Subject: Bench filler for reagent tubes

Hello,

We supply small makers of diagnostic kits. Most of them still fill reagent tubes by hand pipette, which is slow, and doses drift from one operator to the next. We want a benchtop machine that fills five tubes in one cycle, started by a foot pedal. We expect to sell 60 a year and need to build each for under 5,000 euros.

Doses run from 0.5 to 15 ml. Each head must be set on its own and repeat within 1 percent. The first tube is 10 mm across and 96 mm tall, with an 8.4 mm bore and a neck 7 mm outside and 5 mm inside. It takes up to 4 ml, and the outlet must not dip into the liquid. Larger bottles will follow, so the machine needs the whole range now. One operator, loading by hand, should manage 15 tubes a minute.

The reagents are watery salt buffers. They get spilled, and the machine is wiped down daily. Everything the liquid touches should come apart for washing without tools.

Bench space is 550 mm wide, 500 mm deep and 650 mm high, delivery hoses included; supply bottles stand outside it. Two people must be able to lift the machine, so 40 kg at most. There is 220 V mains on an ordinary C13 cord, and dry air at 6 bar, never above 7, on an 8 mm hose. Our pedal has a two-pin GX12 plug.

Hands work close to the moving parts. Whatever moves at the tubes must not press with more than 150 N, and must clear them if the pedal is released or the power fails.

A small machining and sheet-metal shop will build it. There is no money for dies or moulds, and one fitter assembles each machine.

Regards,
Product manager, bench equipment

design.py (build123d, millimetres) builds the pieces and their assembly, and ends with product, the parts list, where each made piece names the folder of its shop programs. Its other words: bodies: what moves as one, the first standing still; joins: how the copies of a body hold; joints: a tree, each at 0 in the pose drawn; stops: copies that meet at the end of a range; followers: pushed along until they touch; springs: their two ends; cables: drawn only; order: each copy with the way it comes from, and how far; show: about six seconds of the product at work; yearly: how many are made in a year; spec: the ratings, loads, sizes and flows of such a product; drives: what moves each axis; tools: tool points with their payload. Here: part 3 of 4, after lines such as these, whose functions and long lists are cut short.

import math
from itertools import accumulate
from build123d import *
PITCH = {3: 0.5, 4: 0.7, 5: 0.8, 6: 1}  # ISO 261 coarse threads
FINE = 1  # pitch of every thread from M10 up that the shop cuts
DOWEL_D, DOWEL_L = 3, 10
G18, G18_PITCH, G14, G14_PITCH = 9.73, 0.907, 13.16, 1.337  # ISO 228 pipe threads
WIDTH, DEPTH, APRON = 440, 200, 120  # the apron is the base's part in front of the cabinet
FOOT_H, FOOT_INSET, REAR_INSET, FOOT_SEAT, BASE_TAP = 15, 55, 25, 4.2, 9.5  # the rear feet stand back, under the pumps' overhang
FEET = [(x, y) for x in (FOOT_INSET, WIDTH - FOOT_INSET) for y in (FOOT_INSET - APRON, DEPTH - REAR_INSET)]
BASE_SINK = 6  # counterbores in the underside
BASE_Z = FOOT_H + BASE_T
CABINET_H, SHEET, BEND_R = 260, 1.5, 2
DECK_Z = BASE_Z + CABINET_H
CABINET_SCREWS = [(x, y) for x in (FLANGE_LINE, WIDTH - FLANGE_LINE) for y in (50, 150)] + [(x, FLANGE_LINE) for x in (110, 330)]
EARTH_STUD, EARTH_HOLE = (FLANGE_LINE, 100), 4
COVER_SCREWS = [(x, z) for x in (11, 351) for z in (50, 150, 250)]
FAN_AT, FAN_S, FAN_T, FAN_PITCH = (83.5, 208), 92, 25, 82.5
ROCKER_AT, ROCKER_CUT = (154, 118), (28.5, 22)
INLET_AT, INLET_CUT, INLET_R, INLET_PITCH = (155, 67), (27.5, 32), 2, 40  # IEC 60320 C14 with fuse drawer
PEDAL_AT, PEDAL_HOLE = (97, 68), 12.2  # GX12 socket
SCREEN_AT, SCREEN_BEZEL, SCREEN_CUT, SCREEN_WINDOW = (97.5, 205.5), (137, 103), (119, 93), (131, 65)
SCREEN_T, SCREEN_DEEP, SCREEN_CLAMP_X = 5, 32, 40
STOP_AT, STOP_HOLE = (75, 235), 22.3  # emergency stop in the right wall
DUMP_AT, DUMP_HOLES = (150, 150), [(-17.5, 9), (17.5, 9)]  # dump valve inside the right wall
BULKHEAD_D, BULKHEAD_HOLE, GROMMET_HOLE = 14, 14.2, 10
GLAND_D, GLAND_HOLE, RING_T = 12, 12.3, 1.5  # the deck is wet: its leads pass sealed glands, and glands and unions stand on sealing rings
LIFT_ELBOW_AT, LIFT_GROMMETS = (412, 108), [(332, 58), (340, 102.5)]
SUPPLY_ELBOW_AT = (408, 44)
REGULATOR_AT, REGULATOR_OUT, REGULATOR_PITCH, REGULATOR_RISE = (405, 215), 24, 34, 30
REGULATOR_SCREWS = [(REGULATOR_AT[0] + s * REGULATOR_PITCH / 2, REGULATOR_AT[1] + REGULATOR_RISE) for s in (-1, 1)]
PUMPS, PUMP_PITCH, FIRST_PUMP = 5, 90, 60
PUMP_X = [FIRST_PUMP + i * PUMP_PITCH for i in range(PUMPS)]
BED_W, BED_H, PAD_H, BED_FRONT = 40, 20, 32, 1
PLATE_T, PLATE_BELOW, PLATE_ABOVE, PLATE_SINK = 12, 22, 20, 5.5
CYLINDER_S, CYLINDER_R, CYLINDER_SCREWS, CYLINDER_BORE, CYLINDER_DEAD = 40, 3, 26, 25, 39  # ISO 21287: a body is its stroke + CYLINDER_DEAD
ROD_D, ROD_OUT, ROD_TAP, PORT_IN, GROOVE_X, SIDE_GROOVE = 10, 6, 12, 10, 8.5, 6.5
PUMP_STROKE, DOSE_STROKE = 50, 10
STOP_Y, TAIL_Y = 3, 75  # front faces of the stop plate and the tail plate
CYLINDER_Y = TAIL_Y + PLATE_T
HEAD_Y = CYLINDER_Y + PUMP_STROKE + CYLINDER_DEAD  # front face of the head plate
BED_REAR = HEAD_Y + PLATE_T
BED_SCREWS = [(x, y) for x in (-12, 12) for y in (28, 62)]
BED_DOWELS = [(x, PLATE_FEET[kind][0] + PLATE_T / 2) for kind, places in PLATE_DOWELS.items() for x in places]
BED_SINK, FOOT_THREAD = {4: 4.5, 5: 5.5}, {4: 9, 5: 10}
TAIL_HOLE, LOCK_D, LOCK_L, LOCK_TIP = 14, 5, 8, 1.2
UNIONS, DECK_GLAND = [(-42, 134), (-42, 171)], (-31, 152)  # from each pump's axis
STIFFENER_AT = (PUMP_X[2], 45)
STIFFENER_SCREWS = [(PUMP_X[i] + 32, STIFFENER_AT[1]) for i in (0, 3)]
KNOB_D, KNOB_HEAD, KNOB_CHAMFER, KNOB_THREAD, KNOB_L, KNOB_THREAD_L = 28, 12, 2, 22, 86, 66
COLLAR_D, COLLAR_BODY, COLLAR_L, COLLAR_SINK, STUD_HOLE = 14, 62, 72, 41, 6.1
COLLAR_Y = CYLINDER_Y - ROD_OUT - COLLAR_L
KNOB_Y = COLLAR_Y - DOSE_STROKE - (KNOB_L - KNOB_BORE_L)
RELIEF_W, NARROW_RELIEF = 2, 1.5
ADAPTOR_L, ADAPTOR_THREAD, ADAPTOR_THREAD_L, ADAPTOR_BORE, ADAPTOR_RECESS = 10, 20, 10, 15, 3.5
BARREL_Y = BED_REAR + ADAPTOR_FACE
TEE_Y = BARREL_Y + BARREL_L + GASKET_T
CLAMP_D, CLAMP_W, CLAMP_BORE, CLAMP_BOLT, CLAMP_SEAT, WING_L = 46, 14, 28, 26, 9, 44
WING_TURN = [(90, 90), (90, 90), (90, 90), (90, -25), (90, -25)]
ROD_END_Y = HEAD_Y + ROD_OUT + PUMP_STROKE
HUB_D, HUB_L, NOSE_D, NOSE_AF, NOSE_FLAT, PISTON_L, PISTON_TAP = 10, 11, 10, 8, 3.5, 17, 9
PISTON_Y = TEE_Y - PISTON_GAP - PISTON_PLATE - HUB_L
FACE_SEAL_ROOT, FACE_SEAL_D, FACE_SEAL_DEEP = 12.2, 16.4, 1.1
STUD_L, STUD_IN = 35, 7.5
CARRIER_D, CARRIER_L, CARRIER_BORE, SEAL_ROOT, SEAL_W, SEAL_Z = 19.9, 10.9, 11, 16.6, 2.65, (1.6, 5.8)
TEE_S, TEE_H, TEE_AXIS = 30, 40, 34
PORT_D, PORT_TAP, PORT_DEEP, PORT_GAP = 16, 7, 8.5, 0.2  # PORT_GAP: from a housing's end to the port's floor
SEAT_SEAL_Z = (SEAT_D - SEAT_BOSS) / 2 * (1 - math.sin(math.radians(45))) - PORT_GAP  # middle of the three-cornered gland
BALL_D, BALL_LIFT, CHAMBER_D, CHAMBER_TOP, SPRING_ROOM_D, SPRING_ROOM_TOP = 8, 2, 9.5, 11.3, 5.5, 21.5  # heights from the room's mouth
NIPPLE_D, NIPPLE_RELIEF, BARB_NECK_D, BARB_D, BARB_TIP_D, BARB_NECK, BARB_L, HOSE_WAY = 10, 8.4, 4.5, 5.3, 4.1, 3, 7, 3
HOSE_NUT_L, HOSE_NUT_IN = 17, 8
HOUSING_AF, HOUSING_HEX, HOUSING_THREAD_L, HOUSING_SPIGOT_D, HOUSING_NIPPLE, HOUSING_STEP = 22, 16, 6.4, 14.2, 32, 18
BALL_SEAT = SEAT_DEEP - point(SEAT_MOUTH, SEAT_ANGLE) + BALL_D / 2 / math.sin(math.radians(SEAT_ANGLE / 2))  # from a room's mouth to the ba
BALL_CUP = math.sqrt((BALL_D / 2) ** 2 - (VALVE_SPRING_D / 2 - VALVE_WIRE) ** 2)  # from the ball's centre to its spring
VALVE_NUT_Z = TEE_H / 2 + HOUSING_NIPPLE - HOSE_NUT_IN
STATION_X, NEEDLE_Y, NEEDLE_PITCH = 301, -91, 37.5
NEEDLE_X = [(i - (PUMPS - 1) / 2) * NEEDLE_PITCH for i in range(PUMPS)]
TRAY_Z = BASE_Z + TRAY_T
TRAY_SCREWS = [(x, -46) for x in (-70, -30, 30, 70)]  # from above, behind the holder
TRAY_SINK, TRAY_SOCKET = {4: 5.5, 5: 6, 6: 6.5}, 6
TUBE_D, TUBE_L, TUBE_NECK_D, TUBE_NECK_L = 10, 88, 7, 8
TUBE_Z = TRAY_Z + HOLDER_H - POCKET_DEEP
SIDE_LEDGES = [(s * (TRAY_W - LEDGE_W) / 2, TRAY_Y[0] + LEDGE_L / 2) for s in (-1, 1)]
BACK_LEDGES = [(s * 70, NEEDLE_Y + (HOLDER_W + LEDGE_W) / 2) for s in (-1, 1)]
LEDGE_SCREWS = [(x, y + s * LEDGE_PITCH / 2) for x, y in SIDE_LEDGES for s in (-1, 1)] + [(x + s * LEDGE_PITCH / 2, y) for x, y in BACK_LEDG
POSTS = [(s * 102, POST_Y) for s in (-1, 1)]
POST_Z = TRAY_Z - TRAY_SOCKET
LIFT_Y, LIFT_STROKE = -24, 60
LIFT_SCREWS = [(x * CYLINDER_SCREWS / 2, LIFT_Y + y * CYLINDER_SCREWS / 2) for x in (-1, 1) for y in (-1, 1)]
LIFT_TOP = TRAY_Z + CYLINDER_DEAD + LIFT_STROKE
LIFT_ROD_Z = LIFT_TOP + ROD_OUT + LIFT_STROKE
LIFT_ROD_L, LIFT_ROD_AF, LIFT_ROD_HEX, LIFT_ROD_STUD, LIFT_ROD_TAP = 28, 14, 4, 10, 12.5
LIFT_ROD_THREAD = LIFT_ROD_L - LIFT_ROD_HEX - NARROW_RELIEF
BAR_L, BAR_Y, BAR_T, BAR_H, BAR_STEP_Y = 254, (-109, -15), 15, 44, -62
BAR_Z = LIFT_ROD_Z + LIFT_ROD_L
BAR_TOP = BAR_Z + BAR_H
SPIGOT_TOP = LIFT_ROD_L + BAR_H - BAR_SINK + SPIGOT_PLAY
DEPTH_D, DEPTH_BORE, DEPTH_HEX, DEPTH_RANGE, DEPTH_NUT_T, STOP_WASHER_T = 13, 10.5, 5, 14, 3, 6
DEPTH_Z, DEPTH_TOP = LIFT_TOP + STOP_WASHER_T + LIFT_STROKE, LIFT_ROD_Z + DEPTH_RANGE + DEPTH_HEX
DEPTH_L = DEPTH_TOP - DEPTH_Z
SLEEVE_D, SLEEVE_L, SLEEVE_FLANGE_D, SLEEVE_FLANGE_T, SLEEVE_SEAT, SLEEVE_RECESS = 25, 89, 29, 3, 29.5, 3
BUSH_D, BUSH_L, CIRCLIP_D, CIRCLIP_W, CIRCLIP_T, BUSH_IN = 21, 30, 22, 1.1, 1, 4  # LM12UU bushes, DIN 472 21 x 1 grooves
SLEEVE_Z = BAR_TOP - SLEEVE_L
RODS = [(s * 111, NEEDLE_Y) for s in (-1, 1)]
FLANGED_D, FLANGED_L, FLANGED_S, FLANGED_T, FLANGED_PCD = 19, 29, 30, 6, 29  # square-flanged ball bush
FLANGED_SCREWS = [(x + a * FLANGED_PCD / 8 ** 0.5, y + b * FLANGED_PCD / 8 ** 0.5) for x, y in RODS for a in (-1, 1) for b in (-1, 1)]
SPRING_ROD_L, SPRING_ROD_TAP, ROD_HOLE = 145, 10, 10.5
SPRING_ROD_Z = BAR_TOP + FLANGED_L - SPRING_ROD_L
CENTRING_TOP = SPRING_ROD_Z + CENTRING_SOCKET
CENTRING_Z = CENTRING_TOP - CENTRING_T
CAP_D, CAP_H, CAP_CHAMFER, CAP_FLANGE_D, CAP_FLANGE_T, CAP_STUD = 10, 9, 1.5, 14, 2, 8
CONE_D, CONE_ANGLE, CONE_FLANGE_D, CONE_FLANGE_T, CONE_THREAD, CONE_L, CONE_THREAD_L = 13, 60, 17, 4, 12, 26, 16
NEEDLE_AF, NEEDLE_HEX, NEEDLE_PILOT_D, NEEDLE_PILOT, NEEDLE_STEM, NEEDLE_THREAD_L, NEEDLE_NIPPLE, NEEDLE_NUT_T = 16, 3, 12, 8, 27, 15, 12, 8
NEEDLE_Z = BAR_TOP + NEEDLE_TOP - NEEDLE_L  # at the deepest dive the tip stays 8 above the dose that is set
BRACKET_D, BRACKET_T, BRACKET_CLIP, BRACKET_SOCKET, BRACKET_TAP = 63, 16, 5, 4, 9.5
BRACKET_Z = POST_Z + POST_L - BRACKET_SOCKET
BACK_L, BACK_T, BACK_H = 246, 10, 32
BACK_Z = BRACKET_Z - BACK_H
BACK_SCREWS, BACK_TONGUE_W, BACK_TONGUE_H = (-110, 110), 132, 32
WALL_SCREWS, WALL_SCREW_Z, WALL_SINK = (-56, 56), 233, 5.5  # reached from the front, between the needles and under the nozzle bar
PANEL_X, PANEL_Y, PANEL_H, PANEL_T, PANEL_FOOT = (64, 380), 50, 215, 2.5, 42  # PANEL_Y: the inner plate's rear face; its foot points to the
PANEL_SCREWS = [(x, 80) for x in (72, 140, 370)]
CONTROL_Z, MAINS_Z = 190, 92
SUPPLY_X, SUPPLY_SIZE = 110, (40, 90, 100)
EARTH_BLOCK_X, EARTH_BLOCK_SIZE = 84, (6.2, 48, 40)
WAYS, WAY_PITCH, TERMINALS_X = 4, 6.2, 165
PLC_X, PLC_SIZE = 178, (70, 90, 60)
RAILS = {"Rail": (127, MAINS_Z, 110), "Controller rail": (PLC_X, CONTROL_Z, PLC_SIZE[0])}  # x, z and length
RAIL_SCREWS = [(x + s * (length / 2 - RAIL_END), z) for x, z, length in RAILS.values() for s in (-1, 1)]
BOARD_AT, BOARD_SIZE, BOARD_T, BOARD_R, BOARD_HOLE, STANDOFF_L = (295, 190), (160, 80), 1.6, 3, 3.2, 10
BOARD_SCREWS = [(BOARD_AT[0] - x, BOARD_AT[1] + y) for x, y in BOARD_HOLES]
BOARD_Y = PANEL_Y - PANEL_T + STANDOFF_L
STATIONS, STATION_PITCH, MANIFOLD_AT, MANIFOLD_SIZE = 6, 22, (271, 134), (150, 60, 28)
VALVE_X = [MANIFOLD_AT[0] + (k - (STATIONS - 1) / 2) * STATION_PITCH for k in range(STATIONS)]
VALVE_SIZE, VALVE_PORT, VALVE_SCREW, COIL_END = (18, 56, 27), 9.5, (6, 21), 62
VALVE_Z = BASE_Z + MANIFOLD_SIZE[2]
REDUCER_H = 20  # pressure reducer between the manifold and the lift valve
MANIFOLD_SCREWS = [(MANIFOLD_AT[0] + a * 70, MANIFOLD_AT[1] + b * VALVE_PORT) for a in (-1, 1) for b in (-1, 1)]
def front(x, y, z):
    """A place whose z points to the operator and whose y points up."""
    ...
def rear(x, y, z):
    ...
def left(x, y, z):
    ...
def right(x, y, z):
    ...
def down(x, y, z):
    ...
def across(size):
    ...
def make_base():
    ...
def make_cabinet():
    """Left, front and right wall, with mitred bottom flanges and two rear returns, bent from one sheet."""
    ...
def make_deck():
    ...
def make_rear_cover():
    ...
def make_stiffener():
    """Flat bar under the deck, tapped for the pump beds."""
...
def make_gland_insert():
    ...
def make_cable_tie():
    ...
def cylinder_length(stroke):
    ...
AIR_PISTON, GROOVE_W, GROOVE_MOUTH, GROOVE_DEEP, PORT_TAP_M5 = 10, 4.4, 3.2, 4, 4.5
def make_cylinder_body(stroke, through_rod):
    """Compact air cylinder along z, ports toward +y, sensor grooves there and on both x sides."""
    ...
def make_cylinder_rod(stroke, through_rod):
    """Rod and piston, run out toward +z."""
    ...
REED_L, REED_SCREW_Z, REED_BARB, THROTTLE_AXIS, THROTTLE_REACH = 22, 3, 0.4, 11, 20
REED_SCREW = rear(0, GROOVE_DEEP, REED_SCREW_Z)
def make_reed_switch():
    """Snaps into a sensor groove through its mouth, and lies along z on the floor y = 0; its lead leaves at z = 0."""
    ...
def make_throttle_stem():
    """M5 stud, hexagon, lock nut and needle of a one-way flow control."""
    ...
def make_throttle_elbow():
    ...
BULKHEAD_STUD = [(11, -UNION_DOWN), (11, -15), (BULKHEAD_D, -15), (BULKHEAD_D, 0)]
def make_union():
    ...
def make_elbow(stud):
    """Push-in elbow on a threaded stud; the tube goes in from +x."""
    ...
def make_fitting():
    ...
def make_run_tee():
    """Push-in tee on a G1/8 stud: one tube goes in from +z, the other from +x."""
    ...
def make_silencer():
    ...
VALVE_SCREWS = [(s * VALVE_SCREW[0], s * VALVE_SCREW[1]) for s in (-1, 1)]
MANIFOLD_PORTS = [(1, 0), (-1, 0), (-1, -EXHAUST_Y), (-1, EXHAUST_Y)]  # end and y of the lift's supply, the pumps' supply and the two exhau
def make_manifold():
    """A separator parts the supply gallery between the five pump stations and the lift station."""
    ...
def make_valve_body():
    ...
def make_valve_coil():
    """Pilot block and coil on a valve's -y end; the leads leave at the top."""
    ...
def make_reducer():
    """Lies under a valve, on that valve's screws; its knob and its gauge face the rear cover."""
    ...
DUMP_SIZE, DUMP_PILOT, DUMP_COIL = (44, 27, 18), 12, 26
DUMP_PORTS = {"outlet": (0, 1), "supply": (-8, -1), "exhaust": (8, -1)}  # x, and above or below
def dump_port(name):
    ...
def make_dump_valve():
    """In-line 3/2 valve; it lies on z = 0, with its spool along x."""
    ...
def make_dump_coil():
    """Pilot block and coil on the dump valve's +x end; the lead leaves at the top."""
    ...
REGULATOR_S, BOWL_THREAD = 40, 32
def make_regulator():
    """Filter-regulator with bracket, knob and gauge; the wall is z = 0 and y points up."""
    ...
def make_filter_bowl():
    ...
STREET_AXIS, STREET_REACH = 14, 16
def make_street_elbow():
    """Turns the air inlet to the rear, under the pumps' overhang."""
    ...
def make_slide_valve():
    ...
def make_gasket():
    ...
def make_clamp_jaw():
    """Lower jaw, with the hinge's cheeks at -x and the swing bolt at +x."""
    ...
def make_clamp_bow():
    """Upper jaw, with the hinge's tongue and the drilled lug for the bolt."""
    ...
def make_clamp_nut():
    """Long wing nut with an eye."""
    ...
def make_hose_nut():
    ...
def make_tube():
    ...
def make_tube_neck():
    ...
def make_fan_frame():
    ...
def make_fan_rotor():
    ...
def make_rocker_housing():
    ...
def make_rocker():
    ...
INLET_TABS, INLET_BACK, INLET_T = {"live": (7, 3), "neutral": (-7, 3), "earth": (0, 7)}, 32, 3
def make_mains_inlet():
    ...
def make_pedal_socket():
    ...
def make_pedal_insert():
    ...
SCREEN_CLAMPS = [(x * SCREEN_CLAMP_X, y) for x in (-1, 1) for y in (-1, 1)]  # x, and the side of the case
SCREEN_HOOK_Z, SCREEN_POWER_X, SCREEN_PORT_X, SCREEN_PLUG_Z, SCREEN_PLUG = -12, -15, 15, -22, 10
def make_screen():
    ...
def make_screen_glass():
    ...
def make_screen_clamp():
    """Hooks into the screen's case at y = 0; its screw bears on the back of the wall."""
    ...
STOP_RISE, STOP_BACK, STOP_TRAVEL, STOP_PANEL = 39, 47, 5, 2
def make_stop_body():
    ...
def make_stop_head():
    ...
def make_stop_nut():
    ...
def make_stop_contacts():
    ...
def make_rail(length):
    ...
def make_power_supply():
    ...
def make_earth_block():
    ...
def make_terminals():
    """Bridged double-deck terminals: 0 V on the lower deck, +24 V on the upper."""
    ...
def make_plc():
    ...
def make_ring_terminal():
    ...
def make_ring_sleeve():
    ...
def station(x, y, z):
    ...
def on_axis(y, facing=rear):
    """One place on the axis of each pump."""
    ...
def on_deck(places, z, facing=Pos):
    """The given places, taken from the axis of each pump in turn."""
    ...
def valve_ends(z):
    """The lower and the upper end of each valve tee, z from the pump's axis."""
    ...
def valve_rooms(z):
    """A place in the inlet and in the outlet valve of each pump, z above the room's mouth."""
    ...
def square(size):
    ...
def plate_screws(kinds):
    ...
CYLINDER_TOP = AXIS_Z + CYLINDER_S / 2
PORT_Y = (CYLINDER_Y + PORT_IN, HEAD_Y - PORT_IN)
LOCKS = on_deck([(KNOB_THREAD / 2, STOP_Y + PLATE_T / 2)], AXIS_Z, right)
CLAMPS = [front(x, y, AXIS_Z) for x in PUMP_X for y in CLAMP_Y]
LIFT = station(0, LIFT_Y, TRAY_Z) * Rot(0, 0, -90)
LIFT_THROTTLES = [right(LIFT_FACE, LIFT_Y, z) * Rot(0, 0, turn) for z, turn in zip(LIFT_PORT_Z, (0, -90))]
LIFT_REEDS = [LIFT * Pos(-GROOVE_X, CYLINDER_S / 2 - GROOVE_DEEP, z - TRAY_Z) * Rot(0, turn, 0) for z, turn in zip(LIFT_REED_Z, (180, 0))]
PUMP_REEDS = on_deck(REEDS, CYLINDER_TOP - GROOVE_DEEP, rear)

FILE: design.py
TIE = Plane((-49, 114, 365), (0.5, 0.82, 0.344), (-0.4, 0.55, -0.73))  # from each pump's axis
FAN = right(SHEET, *FAN_AT)
ROCKER = left(0, *ROCKER_AT)
INLET = left(0, *INLET_AT) * Rot(0, 0, 180)
PEDAL = left(SHEET, *PEDAL_AT)
SCREEN = front(SCREEN_AT[0], 0, SCREEN_AT[1])
SCREEN_HOOKS = [SCREEN * Pos(x, side * (SCREEN_CUT[1] - 0.6) / 2, SCREEN_HOOK_Z) * Rot(0, 0, 90 - 90 * side) for x, side in SCREEN_CLAMPS]
STOP = right(WIDTH, *STOP_AT)
REGULATOR = rear(REGULATOR_AT[0], DEPTH, REGULATOR_AT[1])
PORT_ELBOW = REGULATOR * right(REGULATOR_S / 2, 0, REGULATOR_OUT) * Rot(0, 0, 180)
INLET_ELBOW = right(REGULATOR_AT[0] + REGULATOR_S / 2, DEPTH + REGULATOR_OUT, REGULATOR_AT[1])
BULKHEADS = [front(LIFT_ELBOW_AT[0], 0, LIFT_ELBOW_AT[1]) * Rot(0, 0, -90), rear(SUPPLY_ELBOW_AT[0], DEPTH, SUPPLY_ELBOW_AT[1]) * Rot(0, 0, 90)]
# On the earth stud: toothed washer, the incoming earth and its own nut, then the second lead, a toothed washer and a second nut
EARTH_STACK = [Pos(*EARTH_STUD, BASE_Z + SHEET + z) for z in accumulate((0, 0.8, 0.75, 3.2, 0.75, 0.8))]
EARTH_RINGS = [EARTH_STACK[1] * Rot(0, 0, 35), EARTH_STACK[3] * Rot(0, 0, -25)]
SUPPLY, EARTH_BLOCK = rear(SUPPLY_X, PANEL_Y, MAINS_Z), rear(EARTH_BLOCK_X, PANEL_Y, MAINS_Z)
BOARD = rear(BOARD_AT[0], BOARD_Y, BOARD_AT[1])
MANIFOLD = Pos(*MANIFOLD_AT, BASE_Z)
MANIFOLD_ENDS = [MANIFOLD * (right if end > 0 else left)(end * MANIFOLD_SIZE[0] / 2, y, MANIFOLD_SIZE[2] / 2 - 2 * bool(y)) for end, y in MANIFOLD_PORTS]
VALVES = [Pos(x, MANIFOLD_AT[1], VALVE_Z) for x in VALVE_X]
PUMP_VALVES, REDUCER = VALVES[:PUMPS], VALVES[PUMPS]
LIFT_VALVE = REDUCER * Pos(0, 0, REDUCER_H)
DUMP_VALVE = left(WIDTH - SHEET, *DUMP_AT)
DUMP_OUTLET, DUMP_EXHAUST, DUMP_TEE = DUMP_VALVE * dump_port("outlet"), DUMP_VALVE * dump_port("exhaust"), DUMP_VALVE * dump_port("supply") * Rot(0, 0, 90)

if __name__ == "__main__":
    stop_plate, tail_plate, head_plate, pump_bed = make_stop_plate(), make_tail_plate(), make_head_plate(), make_pump_bed()
    knob, collar, adaptor, barrel, tee = make_stroke_knob(), make_stop_collar(), make_ferrule_adaptor(), make_barrel(), make_valve_tee()
    piston_spacer, carrier, piston = make_piston_spacer(), make_seal_carrier(), make_piston()
    housing, inlet_housing, valve_seat = make_valve_housing(), make_inlet_housing(), make_valve_seat()
    valve_spring, ball, hose_nut = make_valve_spring(), make_ball(), make_hose_nut()
    ledge, post, sleeve, bush_spacer = make_ledge(), make_post(), make_guide_sleeve(), make_bush_spacer()
    spring_rod, rod_cap, bar_spring = make_spring_rod(), make_rod_cap(), make_bar_spring()
    centring_bush, needle_holder, needle = make_centring_bush(), make_needle_holder(), make_needle()
    cylinder, cylinder_rod = make_cylinder_body(PUMP_STROKE, True), make_cylinder_rod(PUMP_STROKE, True)
    reed, throttle_stem, throttle_elbow, tie = make_reed_switch(), make_throttle_stem(), make_throttle_elbow(), make_cable_tie()
    gasket, jaw, bow, wing_nut = make_gasket(), make_clamp_jaw(), make_clamp_bow(), make_clamp_nut()
    union, grommet, fitting, silencer = make_union(), make_grommet(), make_fitting(), make_silencer()
    gland, gland_insert, gland_nut = make_gland(), make_gland_insert(), make_nut(GLAND_D, 15, GLAND_NUT_T)
    gland_ring, union_ring, needle_nut = make_washer(12.2, 15.5, RING_T), make_washer(14.2, 18, RING_T), make_needle_nut()
    elbow, valve, solenoid = make_elbow(BULKHEAD_STUD), make_valve_body(), make_valve_coil()
    foot, foot_washer, tube, tube_neck = make_foot(), make_foot_washer(), make_tube(), make_tube_neck()
    ball_bush, flanged_bush, circlip, dowel = make_ball_bush(), make_flanged_bush(), make_circlip(), make_dowel()
    screen_clamp, ring_terminal, standoff, lock_screw = make_screen_clamp(), make_ring_terminal(), make_standoff(), make_lock_screw()
    cap = {size: make_cap_screw(*size) for size in ((3, 35), (3, 55), (4, 16), (4, 20), (4, 35), (5, 10), (5, 12), (5, 16), (5, 20), (5, 30), (5, 35), (5, 40),
                                                    (6, 12), (6, 16), (6, 25), (6, 40))}
    button = {size: make_button_screw(*size) for size in ((3, 25), (4, 8), (4, 35), (5, 10))}
    pan = {length: make_pan_screw(3, length) for length in (8, 16)}
    clinch = {d: make_clinch_nut(d) for d in (4, 5)}
    nut = {size[0]: make_nut(*size) for size in ((3, 5.5, 2.4), (4, 7, 3.2), (10, 14, DEPTH_NUT_T), (12, 18, 6), (14, 17, 2.5))}
    washer = {4: make_washer(4.3, 9, 0.8), 6: make_washer(6.4, 12, 1.6)}
    face_seal, housing_seal, piston_seal = make_o_ring(12, 1.5), make_o_ring(8.1, 1.6), make_o_ring(16, 2)
    lock_nut = make_lock_nut()
    stud, inlet_screw, reed_screw, lock_tip, ring_sleeve = make_stud(), make_countersunk_screw(10), make_set_screw(2, GROOVE_DEEP), make_lock_tip(), make_ring_sleeve()

    assembly = Compound(children=[
        Pos(0, 0, FOOT_H) * make_base(),  # Base-1
        *[Pos(x, y, FOOT_H) * foot for x, y in FEET],  # Foot
        *[Pos(x, y, FOOT_H) * foot_washer for x, y in FEET],  # Foot washer
        *[down(x, y, FOOT_H - FOOT_SEAT) * cap[5, 12] for x, y in FEET],  # Foot screw

        Pos(0, 0, 0) * make_cabinet(),  # Cabinet-1
        Pos(0, 0, DECK_Z - SHEET) * make_deck(),  # Deck-1
        Pos(*STIFFENER_AT, DECK_Z - SHEET) * make_stiffener(),  # Stiffener-1
        *[Pos(x, y, DECK_Z) * button[5, 10] for x, y in STIFFENER_SCREWS],  # Stiffener screw
        *[Pos(x, y, BASE_Z + SHEET) * clinch[5] for x, y in CABINET_SCREWS],  # Flange nut
        *[down(x, y, FOOT_H + BASE_SINK) * cap[5, 16] for x, y in CABINET_SCREWS],  # Cabinet screw
        *[front(x, DEPTH - SHEET, z) * clinch[4] for x, z in COVER_SCREWS + REGULATOR_SCREWS],  # Return nut
        *[rear(STATION_X + x, SHEET, WALL_SCREW_Z) * clinch[5] for x in WALL_SCREWS],  # Wall nut
        front(0, DEPTH + SHEET, 0) * make_rear_cover(),  # Rear cover-1
        *[rear(x, DEPTH + SHEET, z) * button[4, 8] for x, z in COVER_SCREWS],  # Cover screw

        FAN * make_fan_frame(),  # Fan-1
        FAN * make_fan_rotor(),  # Fan rotor-1
        *[FAN * down(x, y, -SHEET) * button[4, 35] for x, y in square(FAN_PITCH)],  # Fan screw
        *[FAN * Pos(x, y, FAN_T) * lock_nut for x, y in square(FAN_PITCH)],  # Fan nut
        ROCKER * make_rocker_housing(),  # Mains switch-1
        ROCKER * make_rocker(),  # Mains rocker-1
        INLET * make_mains_inlet(),  # Mains inlet-1
        *[INLET * Pos(x, 0, INLET_T) * inlet_screw for x in across(INLET_PITCH)],  # Inlet screw
        *[INLET * down(x, 0, -SHEET) * nut[3] for x in across(INLET_PITCH)],  # Inlet nut
        PEDAL * make_pedal_socket(),  # Pedal socket-1
        PEDAL * make_pedal_insert(),  # Pedal insert-1
        PEDAL * Pos(0, 0, SHEET) * make_nut(12, 14, 2),  # Pedal nut-1
        SCREEN * make_screen(),  # Touch screen-1
        SCREEN * Pos(0, 0, SCREEN_T) * make_screen_glass(),  # Screen glass-1
        *[place * screen_clamp for place in SCREEN_HOOKS],  # Screen clamp
        *[place * down(0, 4.5, -SCREEN_HOOK_Z - SHEET - 16) * pan[16] for place in SCREEN_HOOKS],  # Screen screw
        STOP * make_stop_body(),  # Stop button-1
        STOP * make_stop_head(),  # Stop mushroom-1
        STOP * Pos(0, 0, STOP_PANEL - SHEET) * make_stop_nut(),  # Stop nut-1
        STOP * make_stop_contacts(),  # Stop contacts-1
        Pos(*EARTH_STUD, BASE_Z) * make_earth_stud(),  # Earth stud-1
        *[EARTH_STACK[k] * washer[4] for k in (0, 4)],  # Earth washer
        *[place * ring_terminal for place in EARTH_RINGS],  # Earth terminal
        *[place * ring_sleeve for place in EARTH_RINGS],  # Earth sleeve
        *[EARTH_STACK[k] * nut[4] for k in (2, 5)],  # Earth nut

        *[place * union_ring for place in on_deck(UNIONS, DECK_Z)],  # Union ring

        *[place * union for place in on_deck(UNIONS, DECK_Z + RING_T)],  # Deck union
        *[place * nut[14] for place in on_deck(UNIONS, DECK_Z - SHEET, down)],  # Union nut
        *[place * gland_ring for place in on_deck([DECK_GLAND], DECK_Z)],  # Gland ring
        *[place * gland for place in on_deck([DECK_GLAND], DECK_Z + RING_T)],  # Deck gland
        *[place * gland_insert for place in on_deck([DECK_GLAND], DECK_Z + RING_T)],  # Gland insert
        *[place * gland_nut for place in on_deck([DECK_GLAND], DECK_Z - SHEET, down)],  # Gland nut
        *[front(x, 0, z) * grommet for x, z in LIFT_GROMMETS],  # Wall grommet
        *[place * elbow for place in BULKHEADS],  # Bulkhead elbow
        *[place * down(0, 0, -SHEET) * nut[14] for place in BULKHEADS],  # Bulkhead nut
        REGULATOR * make_regulator(),  # Regulator-1
        REGULATOR * rear(0, -18, REGULATOR_OUT) * make_filter_bowl(),  # Filter bowl-1
        *[rear(x, DEPTH + 2, z) * button[4, 8] for x, z in REGULATOR_SCREWS],  # Regulator screw
        INLET_ELBOW * make_street_elbow(),  # Inlet elbow-1
        INLET_ELBOW * right(STREET_REACH, 0, STREET_AXIS) * make_slide_valve(),  # Slide valve-1
        PORT_ELBOW * make_elbow(shank(G14, 7)),  # Outlet elbow-1
        DUMP_VALVE * make_dump_valve(),  # Dump valve-1
        DUMP_VALVE * make_dump_coil(),  # Dump valve coil-1
        *[DUMP_VALVE * down(x, y, -SHEET) * button[3, 25] for x, y in DUMP_HOLES],  # Dump screw
        *[DUMP_VALVE * Pos(x, y, DUMP_SIZE[2]) * nut[3] for x, y in DUMP_HOLES],  # Dump nut
        DUMP_TEE * make_run_tee(),  # Supply tee-1
        DUMP_OUTLET * fitting,  # Dump fitting-1
        DUMP_EXHAUST * silencer,  # Dump silencer-1

        Pos(0, 0, 0) * make_inner_plate(),  # Inner plate-1
        *[Pos(x, y, BASE_Z + PANEL_T) * cap[5, 10] for x, y in PANEL_SCREWS],  # Inner plate screw
        SUPPLY * make_power_supply(),  # Power supply-1
        EARTH_BLOCK * make_earth_block(),  # Earth block-1
        *[front(x, PANEL_Y - PANEL_T, z) * clinch[4] for x, z in RAIL_SCREWS],  # Rail nut
        rear(RAILS["Rail"][0], PANEL_Y, MAINS_Z) * make_rail(RAILS["Rail"][2]),  # Rail-1
        rear(PLC_X, PANEL_Y, CONTROL_Z) * make_rail(RAILS["Controller rail"][2]),  # Controller rail-1
        *[rear(x, PANEL_Y + 1, z) * button[4, 8] for x, z in RAIL_SCREWS],  # Rail screw
        rear(TERMINALS_X, PANEL_Y, MAINS_Z) * make_terminals(),  # Terminals-1
        rear(PLC_X, PANEL_Y, CONTROL_Z) * make_plc(),  # Controller-1
        *[rear(x, PANEL_Y - PANEL_T, z) * standoff for x, z in BOARD_SCREWS],  # Standoff
        BOARD * make_interface_board(),  # Interface board-1
        *[rear(x, BOARD_Y + BOARD_T, z) * pan[8] for x, z in BOARD_SCREWS],  # Board screw
        MANIFOLD * make_manifold(),  # Manifold-1
        *[Pos(x, y, VALVE_Z) * cap[4, 35] for x, y in MANIFOLD_SCREWS],  # Manifold screw
        *[place * valve for place in PUMP_VALVES],  # Pump valve
        *[place * solenoid for place in PUMP_VALVES],  # Pump valve coil
        REDUCER * make_reducer(),  # Lift reducer-1
        LIFT_VALVE * valve,  # Lift valve-1
        LIFT_VALVE * solenoid,  # Lift valve coil-1
        *[place * Pos(x, y, VALVE_SIZE[2]) * cap[3, 35] for place in PUMP_VALVES for x, y in VALVE_SCREWS],  # Valve screw
        *[LIFT_VALVE * Pos(x, y, VALVE_SIZE[2]) * cap[3, 55] for x, y in VALVE_SCREWS],  # Lift valve screw
        *[place * Pos(0, y, VALVE_SIZE[2]) * fitting for place in [*PUMP_VALVES, LIFT_VALVE] for y in (-VALVE_PORT, VALVE_PORT)],  # Valve fitting
        *[place * fitting for place in MANIFOLD_ENDS[:2]],  # Supply fitting
        *[place * silencer for place in MANIFOLD_ENDS[2:]],  # Silencer

        *[Pos(x, 0, DECK_Z) * pump_bed for x in PUMP_X],  # Pump bed
        *[place * cap[5, 30] for place in on_deck(BED_SCREWS, DECK_Z + BED_H)],  # Bed screw
        *[place * dowel for place in on_deck(BED_DOWELS, DECK_Z + PAD_H - DOWEL_L / 2)],  # Dowel
        *[place * stop_plate for place in on_axis(STOP_Y + PLATE_T, front)],  # Stop plate
        *[place * tail_plate for place in on_axis(CYLINDER_Y, front)],  # Tail plate
        *[place * head_plate for place in on_axis(HEAD_Y)],  # Head plate
        *[place * cap[5, 35] for place in on_deck(plate_screws(["stop"]), DECK_Z + BED_SINK[5], down)],  # Stop plate screw
        *[place * cap[4, 35] for place in on_deck(plate_screws(["tail", "head"]), DECK_Z + BED_SINK[4], down)],  # Plate screw
        *[place * cylinder for place in on_axis(CYLINDER_Y)],  # Pump cylinder
        *[place * cylinder_rod for place in on_axis(CYLINDER_Y)],  # Pump rod
        *[place * Pos(x, y) * cap[5, 16] for place in on_axis(TAIL_Y + PLATE_SINK, front) for x, y in square(CYLINDER_SCREWS)],  # Tail screw
        *[place * Pos(x, y) * cap[5, 16] for place in on_axis(BED_REAR - PLATE_SINK) for x, y in square(CYLINDER_SCREWS)],  # Head screw
        *[place * reed for place in PUMP_REEDS],  # Pump reed switch
        *[place * REED_SCREW * reed_screw for place in PUMP_REEDS],  # Pump reed screw
        *[place * throttle_stem for place in on_deck([(0, y) for y in PORT_Y], CYLINDER_TOP)],  # Pump throttle
        *[place * Rot(0, 0, 180) * throttle_elbow for place in on_deck([(0, y) for y in PORT_Y], CYLINDER_TOP)],  # Pump throttle elbow
        *[Pos(x, 0, 0) * TIE.location * tie for x in PUMP_X],  # Cable tie
        *[place * knob for place in on_axis(KNOB_Y)],  # Stroke knob
        *[place * lock_screw for place in LOCKS],  # Lock screw
        *[place * lock_tip for place in LOCKS],  # Lock tip
        *[place * collar for place in on_axis(COLLAR_Y)],  # Stop collar
        *[place * cap[6, 40] for place in on_axis(COLLAR_Y + COLLAR_SINK, front)],  # Collar screw
        *[place * adaptor for place in on_axis(BED_REAR)],  # Ferrule adaptor
        *[place * stud for place in on_axis(PISTON_Y + STUD_IN)],  # Piston stud
        *[place * piston_spacer for place in on_axis(ROD_END_Y)],  # Piston spacer
        *[place * carrier for place in on_axis(PISTON_Y)],  # Seal carrier
        *[place * Pos(0, 0, z + SEAL_W / 2) * piston_seal for place in on_axis(PISTON_Y) for z in SEAL_Z],  # Piston seal
        *[place * face_seal for place in on_axis(PISTON_Y + (HUB_L + CARRIER_L - FACE_SEAL_DEEP) / 2)],  # Face seal
        *[place * piston for place in on_axis(PISTON_Y)],  # Piston
        *[place * barrel for place in on_axis(BARREL_Y)],  # Barrel
        *[place * gasket for place in CLAMPS[1::2]],  # Gasket
        *[place * jaw for place in CLAMPS],  # Clamp jaw
        *[place * bow for place in CLAMPS],  # Clamp bow
        *[place * rear(CLAMP_BOLT, CLAMP_SEAT, 0) * Rot(0, 0, turn) * wing_nut for place, turn in zip(CLAMPS, sum(WING_TURN, ()))],  # Clamp nut
        *[place * tee for place in on_axis(TEE_Y)],  # Valve tee
        *[place * inlet_housing for place in valve_ends(TEE_H / 2)[::2]],  # Inlet housing
        *[place * housing for place in valve_ends(TEE_H / 2)[1::2]],  # Valve housing
        *[place * valve_seat for place in valve_rooms(0)],  # Valve seat
        *[place * housing_seal for place in valve_rooms(SEAT_SEAL_Z)],  # Housing seal
        *[place * ball for place in valve_rooms(BALL_SEAT)],  # Valve ball
        *[place * valve_spring for place in valve_rooms(BALL_SEAT + BALL_CUP)],  # Valve spring
        *[place * hose_nut for place in valve_ends(VALVE_NUT_Z)],  # Valve hose nut

        station(0, 0, BASE_Z) * make_tray(),  # Tray-1
        *[station(x, y, TRAY_Z - TRAY_SINK[5]) * cap[5, 20] for x, y in TRAY_SCREWS],  # Tray screw
        *[station(x, y, TRAY_Z) * Rot(0, 0, turn) * ledge for turn, places in ((90, SIDE_LEDGES), (0, BACK_LEDGES)) for x, y in places],  # Ledge
        *[down(STATION_X + x, y, BASE_Z + TRAY_SINK[4]) * cap[4, 20] for x, y in LEDGE_SCREWS],  # Ledge screw
        station(0, NEEDLE_Y, TRAY_Z) * make_holder(),  # Holder-1
        *[station(x, NEEDLE_Y, TUBE_Z) * tube for x in NEEDLE_X],  # Tube
        *[station(x, NEEDLE_Y, TUBE_Z + TUBE_L - 4) * tube_neck for x in NEEDLE_X],  # Tube neck
        *[station(x, y, POST_Z) * post for x, y in POSTS],  # Post
        *[down(STATION_X + x, y, BASE_Z + TRAY_SINK[6]) * cap[6, 16] for x, y in POSTS],  # Post foot screw
        LIFT * make_cylinder_body(LIFT_STROKE, False),  # Lift cylinder-1
        LIFT * make_cylinder_rod(LIFT_STROKE, False),  # Lift cylinder rod-1
        *[down(STATION_X + x, y, BASE_Z + TRAY_SINK[5]) * cap[5, 20] for x, y in LIFT_SCREWS],  # Lift cylinder screw
        *[place * throttle_stem for place in LIFT_THROTTLES],  # Lift throttle
        *[place * throttle_elbow for place in LIFT_THROTTLES],  # Lift throttle elbow
        *[place * reed for place in LIFT_REEDS],  # Lift reed switch
        *[place * REED_SCREW * reed_screw for place in LIFT_REEDS],  # Lift reed screw
        station(0, LIFT_Y, LIFT_TOP) * make_washer(10.5, 20, STOP_WASHER_T),  # Stop washer-1
        station(0, LIFT_Y, LIFT_ROD_Z) * make_lift_rod(),  # Lift rod-1
        station(0, LIFT_Y, DEPTH_Z) * make_depth_sleeve(),  # Depth sleeve-1
        station(0, LIFT_Y, DEPTH_TOP) * nut[10],  # Depth nut-1
        station(0, 0, BAR_Z) * make_nozzle_bar(),  # Nozzle bar-1
        station(0, LIFT_Y, LIFT_ROD_Z + SPIGOT_TOP) * washer[6],  # Lift washer-1
        station(0, LIFT_Y, LIFT_ROD_Z + SPIGOT_TOP + 1.6) * cap[6, 12],  # Lift screw-1
        *[station(x, y, SLEEVE_Z) * sleeve for x, y in POSTS],  # Guide sleeve
        *[station(x, y, SLEEVE_Z + z) * ball_bush for x, y in POSTS for z in (BUSH_IN, SLEEVE_L - BUSH_IN - BUSH_L)],  # Ball bush
        *[station(x, y, SLEEVE_Z + BUSH_IN + BUSH_L) * bush_spacer for x, y in POSTS],  # Bush spacer
        *[station(x, y, SLEEVE_Z + z) * circlip for x, y in POSTS for z in (BUSH_IN - CIRCLIP_T, SLEEVE_L - BUSH_IN)],  # Circlip
        *[station(x, y, BAR_TOP) * flanged_bush for x, y in RODS],  # Flanged bush
        *[station(x, y, BAR_TOP + FLANGED_T) * cap[4, 16] for x, y in FLANGED_SCREWS],  # Bush screw
        *[station(x, NEEDLE_Y, BAR_TOP) * needle_holder for x in NEEDLE_X],  # Needle holder
        *[station(x, NEEDLE_Y, NEEDLE_Z) * needle for x in NEEDLE_X],  # Needle
        *[down(STATION_X + x, NEEDLE_Y, BAR_TOP - BAR_T) * needle_nut for x in NEEDLE_X],  # Needle nut
        *[station(x, NEEDLE_Y, BAR_TOP + NEEDLE_NIPPLE - HOSE_NUT_IN) * hose_nut for x in NEEDLE_X],  # Needle hose nut
        station(0, NEEDLE_Y, CENTRING_Z) * make_centring_bar(),  # Centring bar-1
        *[station(x, NEEDLE_Y, CENTRING_Z) * centring_bush for x in NEEDLE_X],  # Centring bush
        *[station(x, NEEDLE_Y, CENTRING_TOP) * nut[12] for x in NEEDLE_X],  # Centring nut
        *[station(x, y, SPRING_ROD_Z) * spring_rod for x, y in RODS],  # Spring rod
        *[down(STATION_X + x, y, CENTRING_Z) * cap[5, 12] for x, y in RODS],  # Spring rod screw
        *[station(x, y, CENTRING_TOP) * bar_spring for x, y in RODS],  # Bar spring
        *[station(x, y, SPRING_ROD_Z + SPRING_ROD_L) * rod_cap for x, y in RODS],  # Rod cap
        station(0, 0, BRACKET_Z) * make_top_bracket(),  # Top bracket-1
        *[station(x, y, BRACKET_Z + BRACKET_T) * washer[6] for x, y in POSTS],  # Post washer
        *[station(x, y, BRACKET_Z + BRACKET_T + 1.6) * cap[6, 25] for x, y in POSTS],  # Post top screw
        front(STATION_X, 0, BRACKET_Z) * make_back_plate(),  # Back plate-1
        *[down(STATION_X + x, -BACK_T / 2, BACK_Z) * cap[5, 40] for x in BACK_SCREWS],  # Back plate screw
        *[front(STATION_X + x, WALL_SINK - BACK_T, WALL_SCREW_Z) * cap[5, 10] for x in WALL_SCREWS],  # Wall screw
    ])


# ================================================================ pieces
ALU, ALU_SHEET, SS303, SS304, SS316 = "aluminium 6061-T6", "aluminium 5052-H32", "stainless steel 303", "stainless steel 304", "stainless steel 316"
STEEL, SILVER, GREY, WARM = "stainless steel", "aluminium", "#b0b0aa anodised aluminium", "#b3a89f anodised aluminium"


def made(name, material, finish, *threads, **words):
    return {name: {"folder": name.lower().replace(" ", "_"), "material": material, "finish": finish, **({"threads": list(threads)} if threads else {}), **words}}


def bought(name, sold_as, material, finish, grams, *threads, **words):
    return {name: {"bought": sold_as, "material": material, "finish": finish, "grams": grams, **({"threads": list(threads)} if threads else {}), **words}}


def standard(size, *names, finish=STEEL, **words):
    return {name: {"bought": size, "finish": finish, **words} for name in names}


def thread(male, d, start, end, pitch=None):
    """A thread between two points, or between two heights on the z axis."""
    start, end = ([0, 0, p] if isinstance(p, (int, float)) else list(p) for p in (start, end))
    return {"male": male, "d": d, "pitch": pitch or PITCH.get(d, FINE), "from": start, "to": end}


def cylinder_threads(stroke):
    length, half = cylinder_length(stroke), CYLINDER_S / 2
    return ([thread(False, 5, (x, y, z), (x, y, z + way * 12)) for x, y in square(CYLINDER_SCREWS) for z, way in ((0, 1), (length, -1))]
            + [thread(False, 5, (0, half, z), (0, half - PORT_TAP_M5, z)) for z in (PORT_IN, length - PORT_IN)])


def rod_thread(stroke):
    top = cylinder_length(stroke) + ROD_OUT + stroke
    return thread(False, 6, top, top - ROD_TAP)


FAN_NAME = "axial fan 92 x 92 x 25 with closed corners, 24 V 2.9 W"
SWITCH_NAME = "lit rocker switch 31 x 25, cut-out 28.5 x 22, 2-pole, 16 A, 230 V"
PEDAL_NAME = "GX12 panel socket with 2 moulded-in pins, 125 V 5 A"
SCREEN_NAME = "touch screen panel 4.3 inch, 24 V 3 W, RS-485, with four fixing clamps"
STOP_NAME = "emergency stop button 22 mm, 40 mm head, twist release, 2 NC"
FOOT_NAME = "rubber foot 30 x 15, screw hole M5, 21 kg"
PUMP_CYLINDER_NAME = "compact air cylinder ISO 21287 25 x 50, through rod, magnet, inside threads M6"
LIFT_CYLINDER_NAME = "compact air cylinder ISO 21287 25 x 60, magnet, inside thread M6"
THROTTLE_NAME = "one-way flow control elbow M5, 6 mm tube, meter-out"
REGULATOR_NAME = "air filter-regulator G1/4 with gauge and bracket, 0.5 to 7 bar"
LOCK_NAME = "set screw with brass tip M5 x 8, socket 2.5"
RING_NAME = "crimp ring terminal M4, red, 0.5-1.5 mm2"
CLAMP_NAME = "hinged ferrule clamp DIN 32676, flange 34, with wing nut"
VALVE_NAME = "pneumatic manifold solenoid valve 5/2, spring return, 24 V DC 3 W"
DUMP_NAME = "pneumatic solenoid valve 3/2, G1/8, 24 V DC 3 W, closed at rest"
GLAND_NAME = "brass cable gland M12 x 1.5 with a two-hole insert, 2 x 3 mm, IP68"
VALVE_PORTS = [thread(False, G18, (0, y, VALVE_SIZE[2]), (0, y, VALVE_SIZE[2] - 8), G18_PITCH) for y in (-VALVE_PORT, VALVE_PORT)]
FITTING_NAME = "push-in pneumatic fitting G1/8, 6 mm tube, straight, 10 bar"
TUBE_NAME = "reagent tube 10 x 96, amber, with white neck"
HOUSING_THREADS = [thread(True, PORT_D, -HOUSING_THREAD_L, -NARROW_RELIEF), thread(True, NIPPLE_D, HOUSING_HEX + NARROW_RELIEF, HOUSING_NIPPLE)]

PIECES = {
    **made("Base", ALU, GREY), **made("Cabinet", SS304, "brushed stainless steel"), **made("Deck", SS304, "brushed stainless steel"),
    **made("Rear cover", SS304, "brushed stainless steel"), **made("Stiffener", ALU, SILVER), **made("Inner plate", ALU_SHEET, SILVER),
    **made("Interface board", "FR4", "green"),
    **made("Pump bed", ALU, GREY), **made("Stop plate", ALU, WARM, thread(False, KNOB_THREAD, 0, PLATE_T)), **made("Tail plate", ALU, WARM),
    **made("Head plate", ALU, WARM, thread(False, ADAPTOR_THREAD, 0, PLATE_T)),
    **made("Stroke knob", SS303, STEEL, thread(True, KNOB_THREAD, KNOB_L - KNOB_THREAD_L, KNOB_L)), **made("Stop collar", SS303, STEEL),
    **made("Ferrule adaptor", SS316, STEEL, thread(True, ADAPTOR_THREAD, -ADAPTOR_THREAD_L, -RELIEF_W)), **made("Barrel", SS316, STEEL),
    **made("Piston spacer", SS316, STEEL), **made("Seal carrier", "PTFE", "white plastic"), **made("Piston", SS316, STEEL, thread(False, 6, 0, PISTON_TAP)),
    **made("Valve tee", SS316, STEEL, *[thread(False, PORT_D, (0, s * TEE_H / 2, TEE_AXIS), (0, s * (TEE_H / 2 - PORT_TAP), TEE_AXIS)) for s in (-1, 1)]),
    **made("Valve housing", SS316, STEEL, *HOUSING_THREADS), **made("Inlet housing", SS316, STEEL, *HOUSING_THREADS),
    **made("Valve seat", "PTFE", "white plastic"), **made("Valve spring", SS316, STEEL),
    **made("Tray", ALU, WARM), **made("Ledge", ALU, WARM), **made("Holder", "acetal (POM)", "white plastic"),
    **made("Post", "stainless hardened shaft steel", "ground steel"), **made("Spring rod", "stainless hardened shaft steel", "ground steel", thread(False, 5, SPRING_ROD_L, SPRING_ROD_L - SPRING_ROD_TAP)),
    **made("Lift rod", SS303, STEEL, thread(True, 6, -LIFT_ROD_STUD, -RELIEF_W), thread(True, ROD_D, 0, LIFT_ROD_THREAD)),
    **made("Depth sleeve", SS303, STEEL, thread(False, ROD_D, DEPTH_L - DEPTH_HEX, DEPTH_L)), **made("Nozzle bar", ALU, GREY),
    **made("Guide sleeve", SS303, STEEL), **made("Bush spacer", SS303, STEEL), **made("Centring bar", ALU, GREY),
    **made("Centring bush", SS316, STEEL, thread(True, CONE_THREAD, CONE_L - CONE_THREAD_L, CONE_L)),
    **made("Rod cap", SS303, STEEL, thread(True, 5, -CAP_STUD, -RELIEF_W)), **made("Bar spring", SS304, STEEL),
    **made("Needle holder", SS316, STEEL, thread(True, NIPPLE_D, NEEDLE_HEX + NARROW_RELIEF, NEEDLE_NIPPLE),
           thread(True, NIPPLE_D, -NEEDLE_STEM, NEEDLE_THREAD_L - NEEDLE_STEM)), **made("Needle", SS316, STEEL),
    **made("Needle nut", SS303, STEEL, thread(False, NIPPLE_D, 0, NEEDLE_NUT_T)),
    **made("Top bracket", ALU, GREY), **made("Back plate", ALU, GREY),

    **standard("ISO4762 M3x35", "Valve screw"), **standard("ISO4762 M3x55", "Lift valve screw"),
    **standard("ISO4762 M4x16", "Bush screw"), **standard("ISO4762 M4x20", "Ledge screw"),
    **standard("ISO4762 M4x35", "Manifold screw", "Plate screw"), **standard("ISO4762 M5x10", "Wall screw", "Inner plate screw"),
    **standard("ISO4762 M5x12", "Foot screw", "Spring rod screw"), **standard("ISO4762 M5x16", "Cabinet screw"),
    **standard("ISO4762 M5x16", "Tail screw", "Head screw"), **standard("ISO4762 M5x20", "Lift cylinder screw", "Tray screw"),
    **standard("ISO4762 M5x30", "Bed screw"), **standard("ISO4762 M5x35", "Stop plate screw"), **standard("ISO4762 M5x40", "Back plate screw"),
    **standard("ISO4762 M6x16", "Post foot screw"), **standard("ISO4762 M6x25", "Post top screw"),
    **standard("ISO4762 M6x40", "Collar screw"), **standard("ISO4762 M6x12", "Lift screw"), **standard(f"ROD M6x{STUD_L}", "Piston stud"),
    **standard(f"ISO4026 M2x{GROOVE_DEEP}", "Pump reed screw", "Lift reed screw"), **standard("ISO7380 M3x25", "Dump screw"),
    **standard("ISO7380 M4x8", "Cover screw", "Regulator screw", "Rail screw"), **standard("ISO7380 M4x35", "Fan screw"), **standard("ISO7380 M5x10", "Stiffener screw"),
    **standard("ISO7045 M3x8", "Board screw"), **standard("ISO7045 M3x16", "Screen screw"),
    **standard("ISO10642 M3x10", "Inlet screw"), **standard("ISO4032 M3", "Inlet nut", "Dump nut"), **standard("ISO4032 M4", "Earth nut"), **standard("ISO10511 M4", "Fan nut"),
    **standard("ISO4035 M12x1", "Centring nut"), **standard("ISO7089 M6", "Post washer", "Lift washer"),
    **standard("CLINCH M4", "Return nut", "Rail nut"), **standard("CLINCH M5", "Flange nut", "Wall nut"), **standard(f"STANDOFF M3x{STANDOFF_L}", "Standoff"),
    **standard("STUD M4x12", "Earth stud"), **standard(f"ISO2338 {DOWEL_D}x{DOWEL_L}", "Dowel"), **standard(f"BALL {BALL_D}", "Valve ball", material=SS316),
    **standard("ORING 16x2", "Piston seal", finish="black rubber", material="rubber FKM"),
    **standard("ORING 12x1.5", "Face seal", finish="black rubber", material="rubber FKM"),
    **standard("ORING 8.1x1.6", "Housing seal", finish="black rubber", material="rubber FKM"),

    **bought("Foot", FOOT_NAME, "rubber", "black rubber", 9.9), **bought("Foot washer", FOOT_NAME, "zinc steel", "zinc steel", 0.8),
    **bought("Lock screw", LOCK_NAME, STEEL, STEEL, 0.7, thread(True, LOCK_D, LOCK_TIP, LOCK_L)), **bought("Lock tip", LOCK_NAME, "brass", "brass", 0.1),
    **bought("Circlip", "bore circlip DIN 472 21 x 1, stainless, groove 22 x 1.1", STEEL, STEEL, 1, flexible=True),
    **bought("Ball bush", "linear ball bush 12 x 21 x 30, stainless, 410 N", STEEL, "ground steel", 32),
    **bought("Flanged bush", "linear ball bush 10 x 19 with square flange and a pilot 6 long, stainless, 370 N", STEEL, "ground steel", 58),
    **bought("Stop washer", f"nylon spacer washer M10, 10.5 x 20 x {STOP_WASHER_T}", "PA6", "white plastic", 1.6),
    **bought("Depth nut", "thin panel nut M10x1, hexagon 14, 3 thick, stainless", STEEL, STEEL, 2, thread(False, ROD_D, 0, DEPTH_NUT_T)),
    **{k: v for name in ("Union nut", "Bulkhead nut") for k, v in
       bought(name, "thin panel nut M14x1, hexagon 17, 2.5 thick, brass", "brass", "nickel", 2, thread(False, BULKHEAD_D, 0, 2.5)).items()},
    **{k: v for name in ("Valve hose nut", "Needle hose nut") for k, v in
       bought(name, "hose union nut M10 x 1 for 6 x 4 hose", "PP", "white plastic", 1.5, thread(False, NIPPLE_D, 0, HOSE_NUT_IN + 1.5)).items()},
    **bought("Wall grommet", "rubber grommet for a 10 mm hole, 10 x 7, 1.5 mm panel", "rubber", "black rubber", 0.7, flexible=True),
    **bought("Deck gland", GLAND_NAME, "brass", "nickel", 14.4, thread(True, GLAND_D, 0, -GLAND_STUD, GLAND_PITCH)),
    **bought("Gland insert", GLAND_NAME, "rubber NBR", "black rubber", 0.7),
    **bought("Gland nut", GLAND_NAME, "brass", "nickel", 1.5, thread(False, GLAND_D, 0, GLAND_NUT_T, GLAND_PITCH)),
    **bought("Gland ring", "flat sealing ring DIN 7603 12 x 15.5 x 1.5, polyamide", "PA6", "white plastic", 0.1),
    **bought("Union ring", "flat sealing ring DIN 7603 14 x 18 x 1.5, polyamide", "PA6", "white plastic", 0.2),
    **bought("Cable tie", "cable tie 2.5 x 100, nylon, 80 N", "PA6", "white plastic", 0.2, flexible=True),
    **bought("Earth washer", "toothed lock washer DIN 6797 M4", STEEL, STEEL, 0.3),
    **bought("Earth terminal", RING_NAME, "copper, tinned", "tin", 0.6), **bought("Earth sleeve", RING_NAME, "pvc", "red plastic", 0.1),

    **bought("Pump cylinder", PUMP_CYLINDER_NAME, "aluminium", "#9c9e9c anodised aluminium", 228, *cylinder_threads(PUMP_STROKE)),
    **bought("Pump rod", PUMP_CYLINDER_NAME, STEEL, "chrome", 98, rod_thread(PUMP_STROKE), thread(False, 6, -ROD_OUT, ROD_TAP - ROD_OUT)),
    **bought("Lift cylinder", LIFT_CYLINDER_NAME, "aluminium", "#9c9e9c anodised aluminium", 250, *cylinder_threads(LIFT_STROKE)),
    **bought("Lift cylinder rod", LIFT_CYLINDER_NAME, STEEL, "chrome", 60, rod_thread(LIFT_STROKE)),
    **{k: v for unit in ("Pump", "Lift") for k, v in {
        **bought(f"{unit} reed switch", "drop-in reed switch sensor for cylinder grooves, 2-wire, 24 V 100 mA", "PBT", "black plastic", 3,
                 thread(False, 2, (0, 0, REED_SCREW_Z), (0, GROOVE_DEEP, REED_SCREW_Z), 0.4)),
        **bought(f"{unit} throttle", THROTTLE_NAME, "brass", "nickel", 7, thread(True, 5, 0, -3.5)),
        **bought(f"{unit} throttle elbow", THROTTLE_NAME, "PBT", "#e4dfcf plastic", 3)}.items()},
    **bought("Deck union", "push-in bulkhead union M14 x 1, 6 mm tube, 10 bar", "brass", "nickel", 18, thread(True, BULKHEAD_D, 0, -15)),
    **bought("Bulkhead elbow", "push-in bulkhead elbow M14 x 1, 6 mm tube, 10 bar", "PBT", "black plastic", 12, thread(True, BULKHEAD_D, 0, -15)),
    **bought("Regulator", REGULATOR_NAME, "aluminium", "dark grey paint", 230, thread(False, BOWL_THREAD, (0, -18, REGULATOR_OUT), (0, -12, REGULATOR_OUT), 1.5),
             *[thread(False, G14, (s * REGULATOR_S / 2, 0, REGULATOR_OUT), (s * (REGULATOR_S / 2 - 10), 0, REGULATOR_OUT), G14_PITCH) for s in (-1, 1)]),

    **bought("Filter bowl", REGULATOR_NAME, "PC", "clear", 20, thread(True, BOWL_THREAD, 0, 6, 1.5)),
    **bought("Slide valve", "hand slide valve 3/2, G1/4, with 8 mm hose tail", "aluminium", "#2e5fa8 anodised aluminium", 55, thread(True, G14, 0, -8, G14_PITCH)),
    **bought("Inlet elbow", "street elbow 1/4, male taper and female G1/4, nickel-plated brass", "brass", "nickel", 28, thread(True, G14, 0, -8, G14_PITCH),
             thread(False, G14, (STREET_REACH, 0, STREET_AXIS), (STREET_REACH - 9, 0, STREET_AXIS), G14_PITCH)),
    **bought("Lift reducer", "sandwich pressure regulator for a manifold valve, 0.5 to 2 bar, with gauge, locking knob and return flow", "aluminium", SILVER, 90),
    **bought("Outlet elbow", "one-piece push-in elbow G1/4, 6 mm tube, 10 bar", "PBT", "black plastic", 9, thread(True, G14, 0, -7, G14_PITCH)),
    **bought("Manifold", "valve manifold, 6 stations, G1/8, with a separator for two pressure zones", "aluminium", SILVER, 455,
             *[thread(False, 3, (v - MANIFOLD_AT[0] + x, y, MANIFOLD_SIZE[2]), (v - MANIFOLD_AT[0] + x, y, MANIFOLD_SIZE[2] - 10)) for v in VALVE_X for x, y in VALVE_SCREWS],
             *[thread(False, G18, *[(end * (MANIFOLD_SIZE[0] / 2 - deep), y, MANIFOLD_SIZE[2] / 2 - 2 * bool(y)) for deep in (0, 8)], G18_PITCH)
               for end, y in MANIFOLD_PORTS]),
    **{k: v for unit in ("Pump", "Lift") for k, v in {
        **bought(f"{unit} valve", VALVE_NAME, "aluminium", SILVER, 58, *VALVE_PORTS), **bought(f"{unit} valve coil", VALVE_NAME, "PA6 over copper", "black plastic", 55)}.items()},
    **bought("Dump valve", DUMP_NAME, "aluminium", SILVER, 43,
             *[thread(False, G18, *[(x, side * (DUMP_SIZE[1] / 2 - deep), DUMP_SIZE[2] / 2) for deep in (0, 8)], G18_PITCH) for x, side in DUMP_PORTS.values()]),
    **bought("Dump valve coil", DUMP_NAME, "PA6 over copper", "black plastic", 55),
    **{k: v for name in ("Valve fitting", "Supply fitting", "Dump fitting") for k, v in
       bought(name, FITTING_NAME, "brass", "nickel", 14, thread(True, G18, 0, -6, G18_PITCH)).items()},
    **bought("Supply tee", "push-in run tee G1/8, 6 mm tube, swivelling, 10 bar", "PBT", "black plastic", 16, thread(True, G18, 0, -6, G18_PITCH)),
    **{k: v for name in ("Silencer", "Dump silencer") for k, v in
       bought(name, "sintered bronze silencer G1/8", "bronze", "brass", 8, thread(True, G18, 0, -6, G18_PITCH)).items()},
    **bought("Gasket", "ferrule gasket DIN 32676 DN20", "silicone", "white plastic", 1.2),
    **bought("Clamp jaw", CLAMP_NAME, SS304, STEEL, 48, thread(True, 6, (CLAMP_BOLT, CLAMP_SEAT - 4, 0), (CLAMP_BOLT, CLAMP_SEAT + 12, 0))),
    **bought("Clamp bow", CLAMP_NAME, SS304, STEEL, 38), **bought("Clamp nut", CLAMP_NAME, SS304, STEEL, 28, thread(False, 6, 0, 16)),
    **bought("Tube", TUBE_NAME, "PP", "#a8421a plastic", 2), **bought("Tube neck", TUBE_NAME, "PP", "white plastic", 0.2),

    **bought("Fan", FAN_NAME, "pbt, glass-filled", "black plastic", 50), **bought("Fan rotor", FAN_NAME, "pbt, glass-filled", "dark grey plastic", 34),
    **bought("Mains switch", SWITCH_NAME, "pa66", "black plastic", 11.2), **bought("Mains rocker", SWITCH_NAME, "pc", "red plastic", 3.8),
    **bought("Mains inlet", "IEC appliance inlet C14, 10 A, with fuse T 2 A, screwed, 4.8 mm tabs", "pa6", "black plastic", 18),
    **bought("Pedal socket", PEDAL_NAME, "zinc alloy, nickel plated", "nickel", 5.2, thread(True, 12, 0, 9.5)),
    **bought("Pedal insert", PEDAL_NAME, "phenolic", "black plastic", 0.8), **bought("Pedal nut", PEDAL_NAME, "brass, nickel plated", "nickel", 1, thread(False, 12, 0, 2)),
    **bought("Touch screen", SCREEN_NAME, "PC-ABS V0", "black plastic", 260), **bought("Screen glass", SCREEN_NAME, "glass", "#9ba6b6 plastic", 20),
    **bought("Screen clamp", SCREEN_NAME, "zinc steel", "zinc steel", 4, thread(False, 3, (0, 4.5, -3), (0, 4.5, 3))),
    **bought("Stop button", STOP_NAME, "pa6", "yellow plastic", 14, thread(True, 22, -13, -0.5, 1.5)), **bought("Stop mushroom", STOP_NAME, "pa6", "red plastic", 14),
    **bought("Stop nut", STOP_NAME, "pa6", "grey plastic", 4, thread(False, 22, -STOP_PANEL - 6, -STOP_PANEL, 1.5)),
    **bought("Stop contacts", STOP_NAME, "pa6", "grey plastic", 28),
    **bought("Power supply", "DIN-rail power supply 24 V 60 W, 2.5 A, 40 x 90 x 100, short-circuit proof", "PC-ABS V0", "#3a5f9e plastic", 330),
    **bought("Earth block", "earth rail terminal block, 4 mm2, with a foot that bonds the rail", "pa66", "#9bbf30 plastic", 20),
    **{k: v for name, (_, _, length) in RAILS.items() for k, v in
       bought(name, f"top-hat rail EN 60715 35 x 7.5, {length} long", "zinc steel", "zinc steel", round(0.32 * length)).items()},
    **bought("Terminals", "double-deck rail terminal block, 4 ways, bridged, 2.5 mm2, 24 A", "pa66", "grey plastic", 64),
    **bought("Controller", "programmable controller (PLC), 24 V 3 W, 16 inputs, 8 transistor outputs of 0.5 A, RS-485", "PC-ABS V0", "dark grey plastic", 240),
}


# ================================================================ bodies and joints
def copies(name, count, first=1):
    return [f"{name}-{n}" for n in range(first, first + count)]


def of(i, name, count=1):
    """The copies of a piece that belong to pump, needle or side number i, counted from 0."""
    return copies(name, count, i * count + 1)


def one(i, name):
    return f"{name}-{i + 1}"


def at(place, *point):
    """A point of a placed piece, in the machine's frame."""
    return [round(v, 2) for v in (place * Pos(*point)).position]


X, Y, Z = [1, 0, 0], [0, 1, 0], [0, 0, 1]
NX, NY, NZ = [-1, 0, 0], [0, -1, 0], [0, 0, -1]
EACH = range(PUMPS)
KNOB_OUT, KNOB_IN = (DOSE_STROKE - PUMP_STROKE) / FINE * 360, DOSE_STROKE / FINE * 360
KNOB_OFF = (STOP_Y - KNOB_Y - KNOB_L - 1) / FINE * 360
CENTRING_TRAVEL = BAR_TOP - NEEDLE_STEM - CENTRING_Z - CONE_L
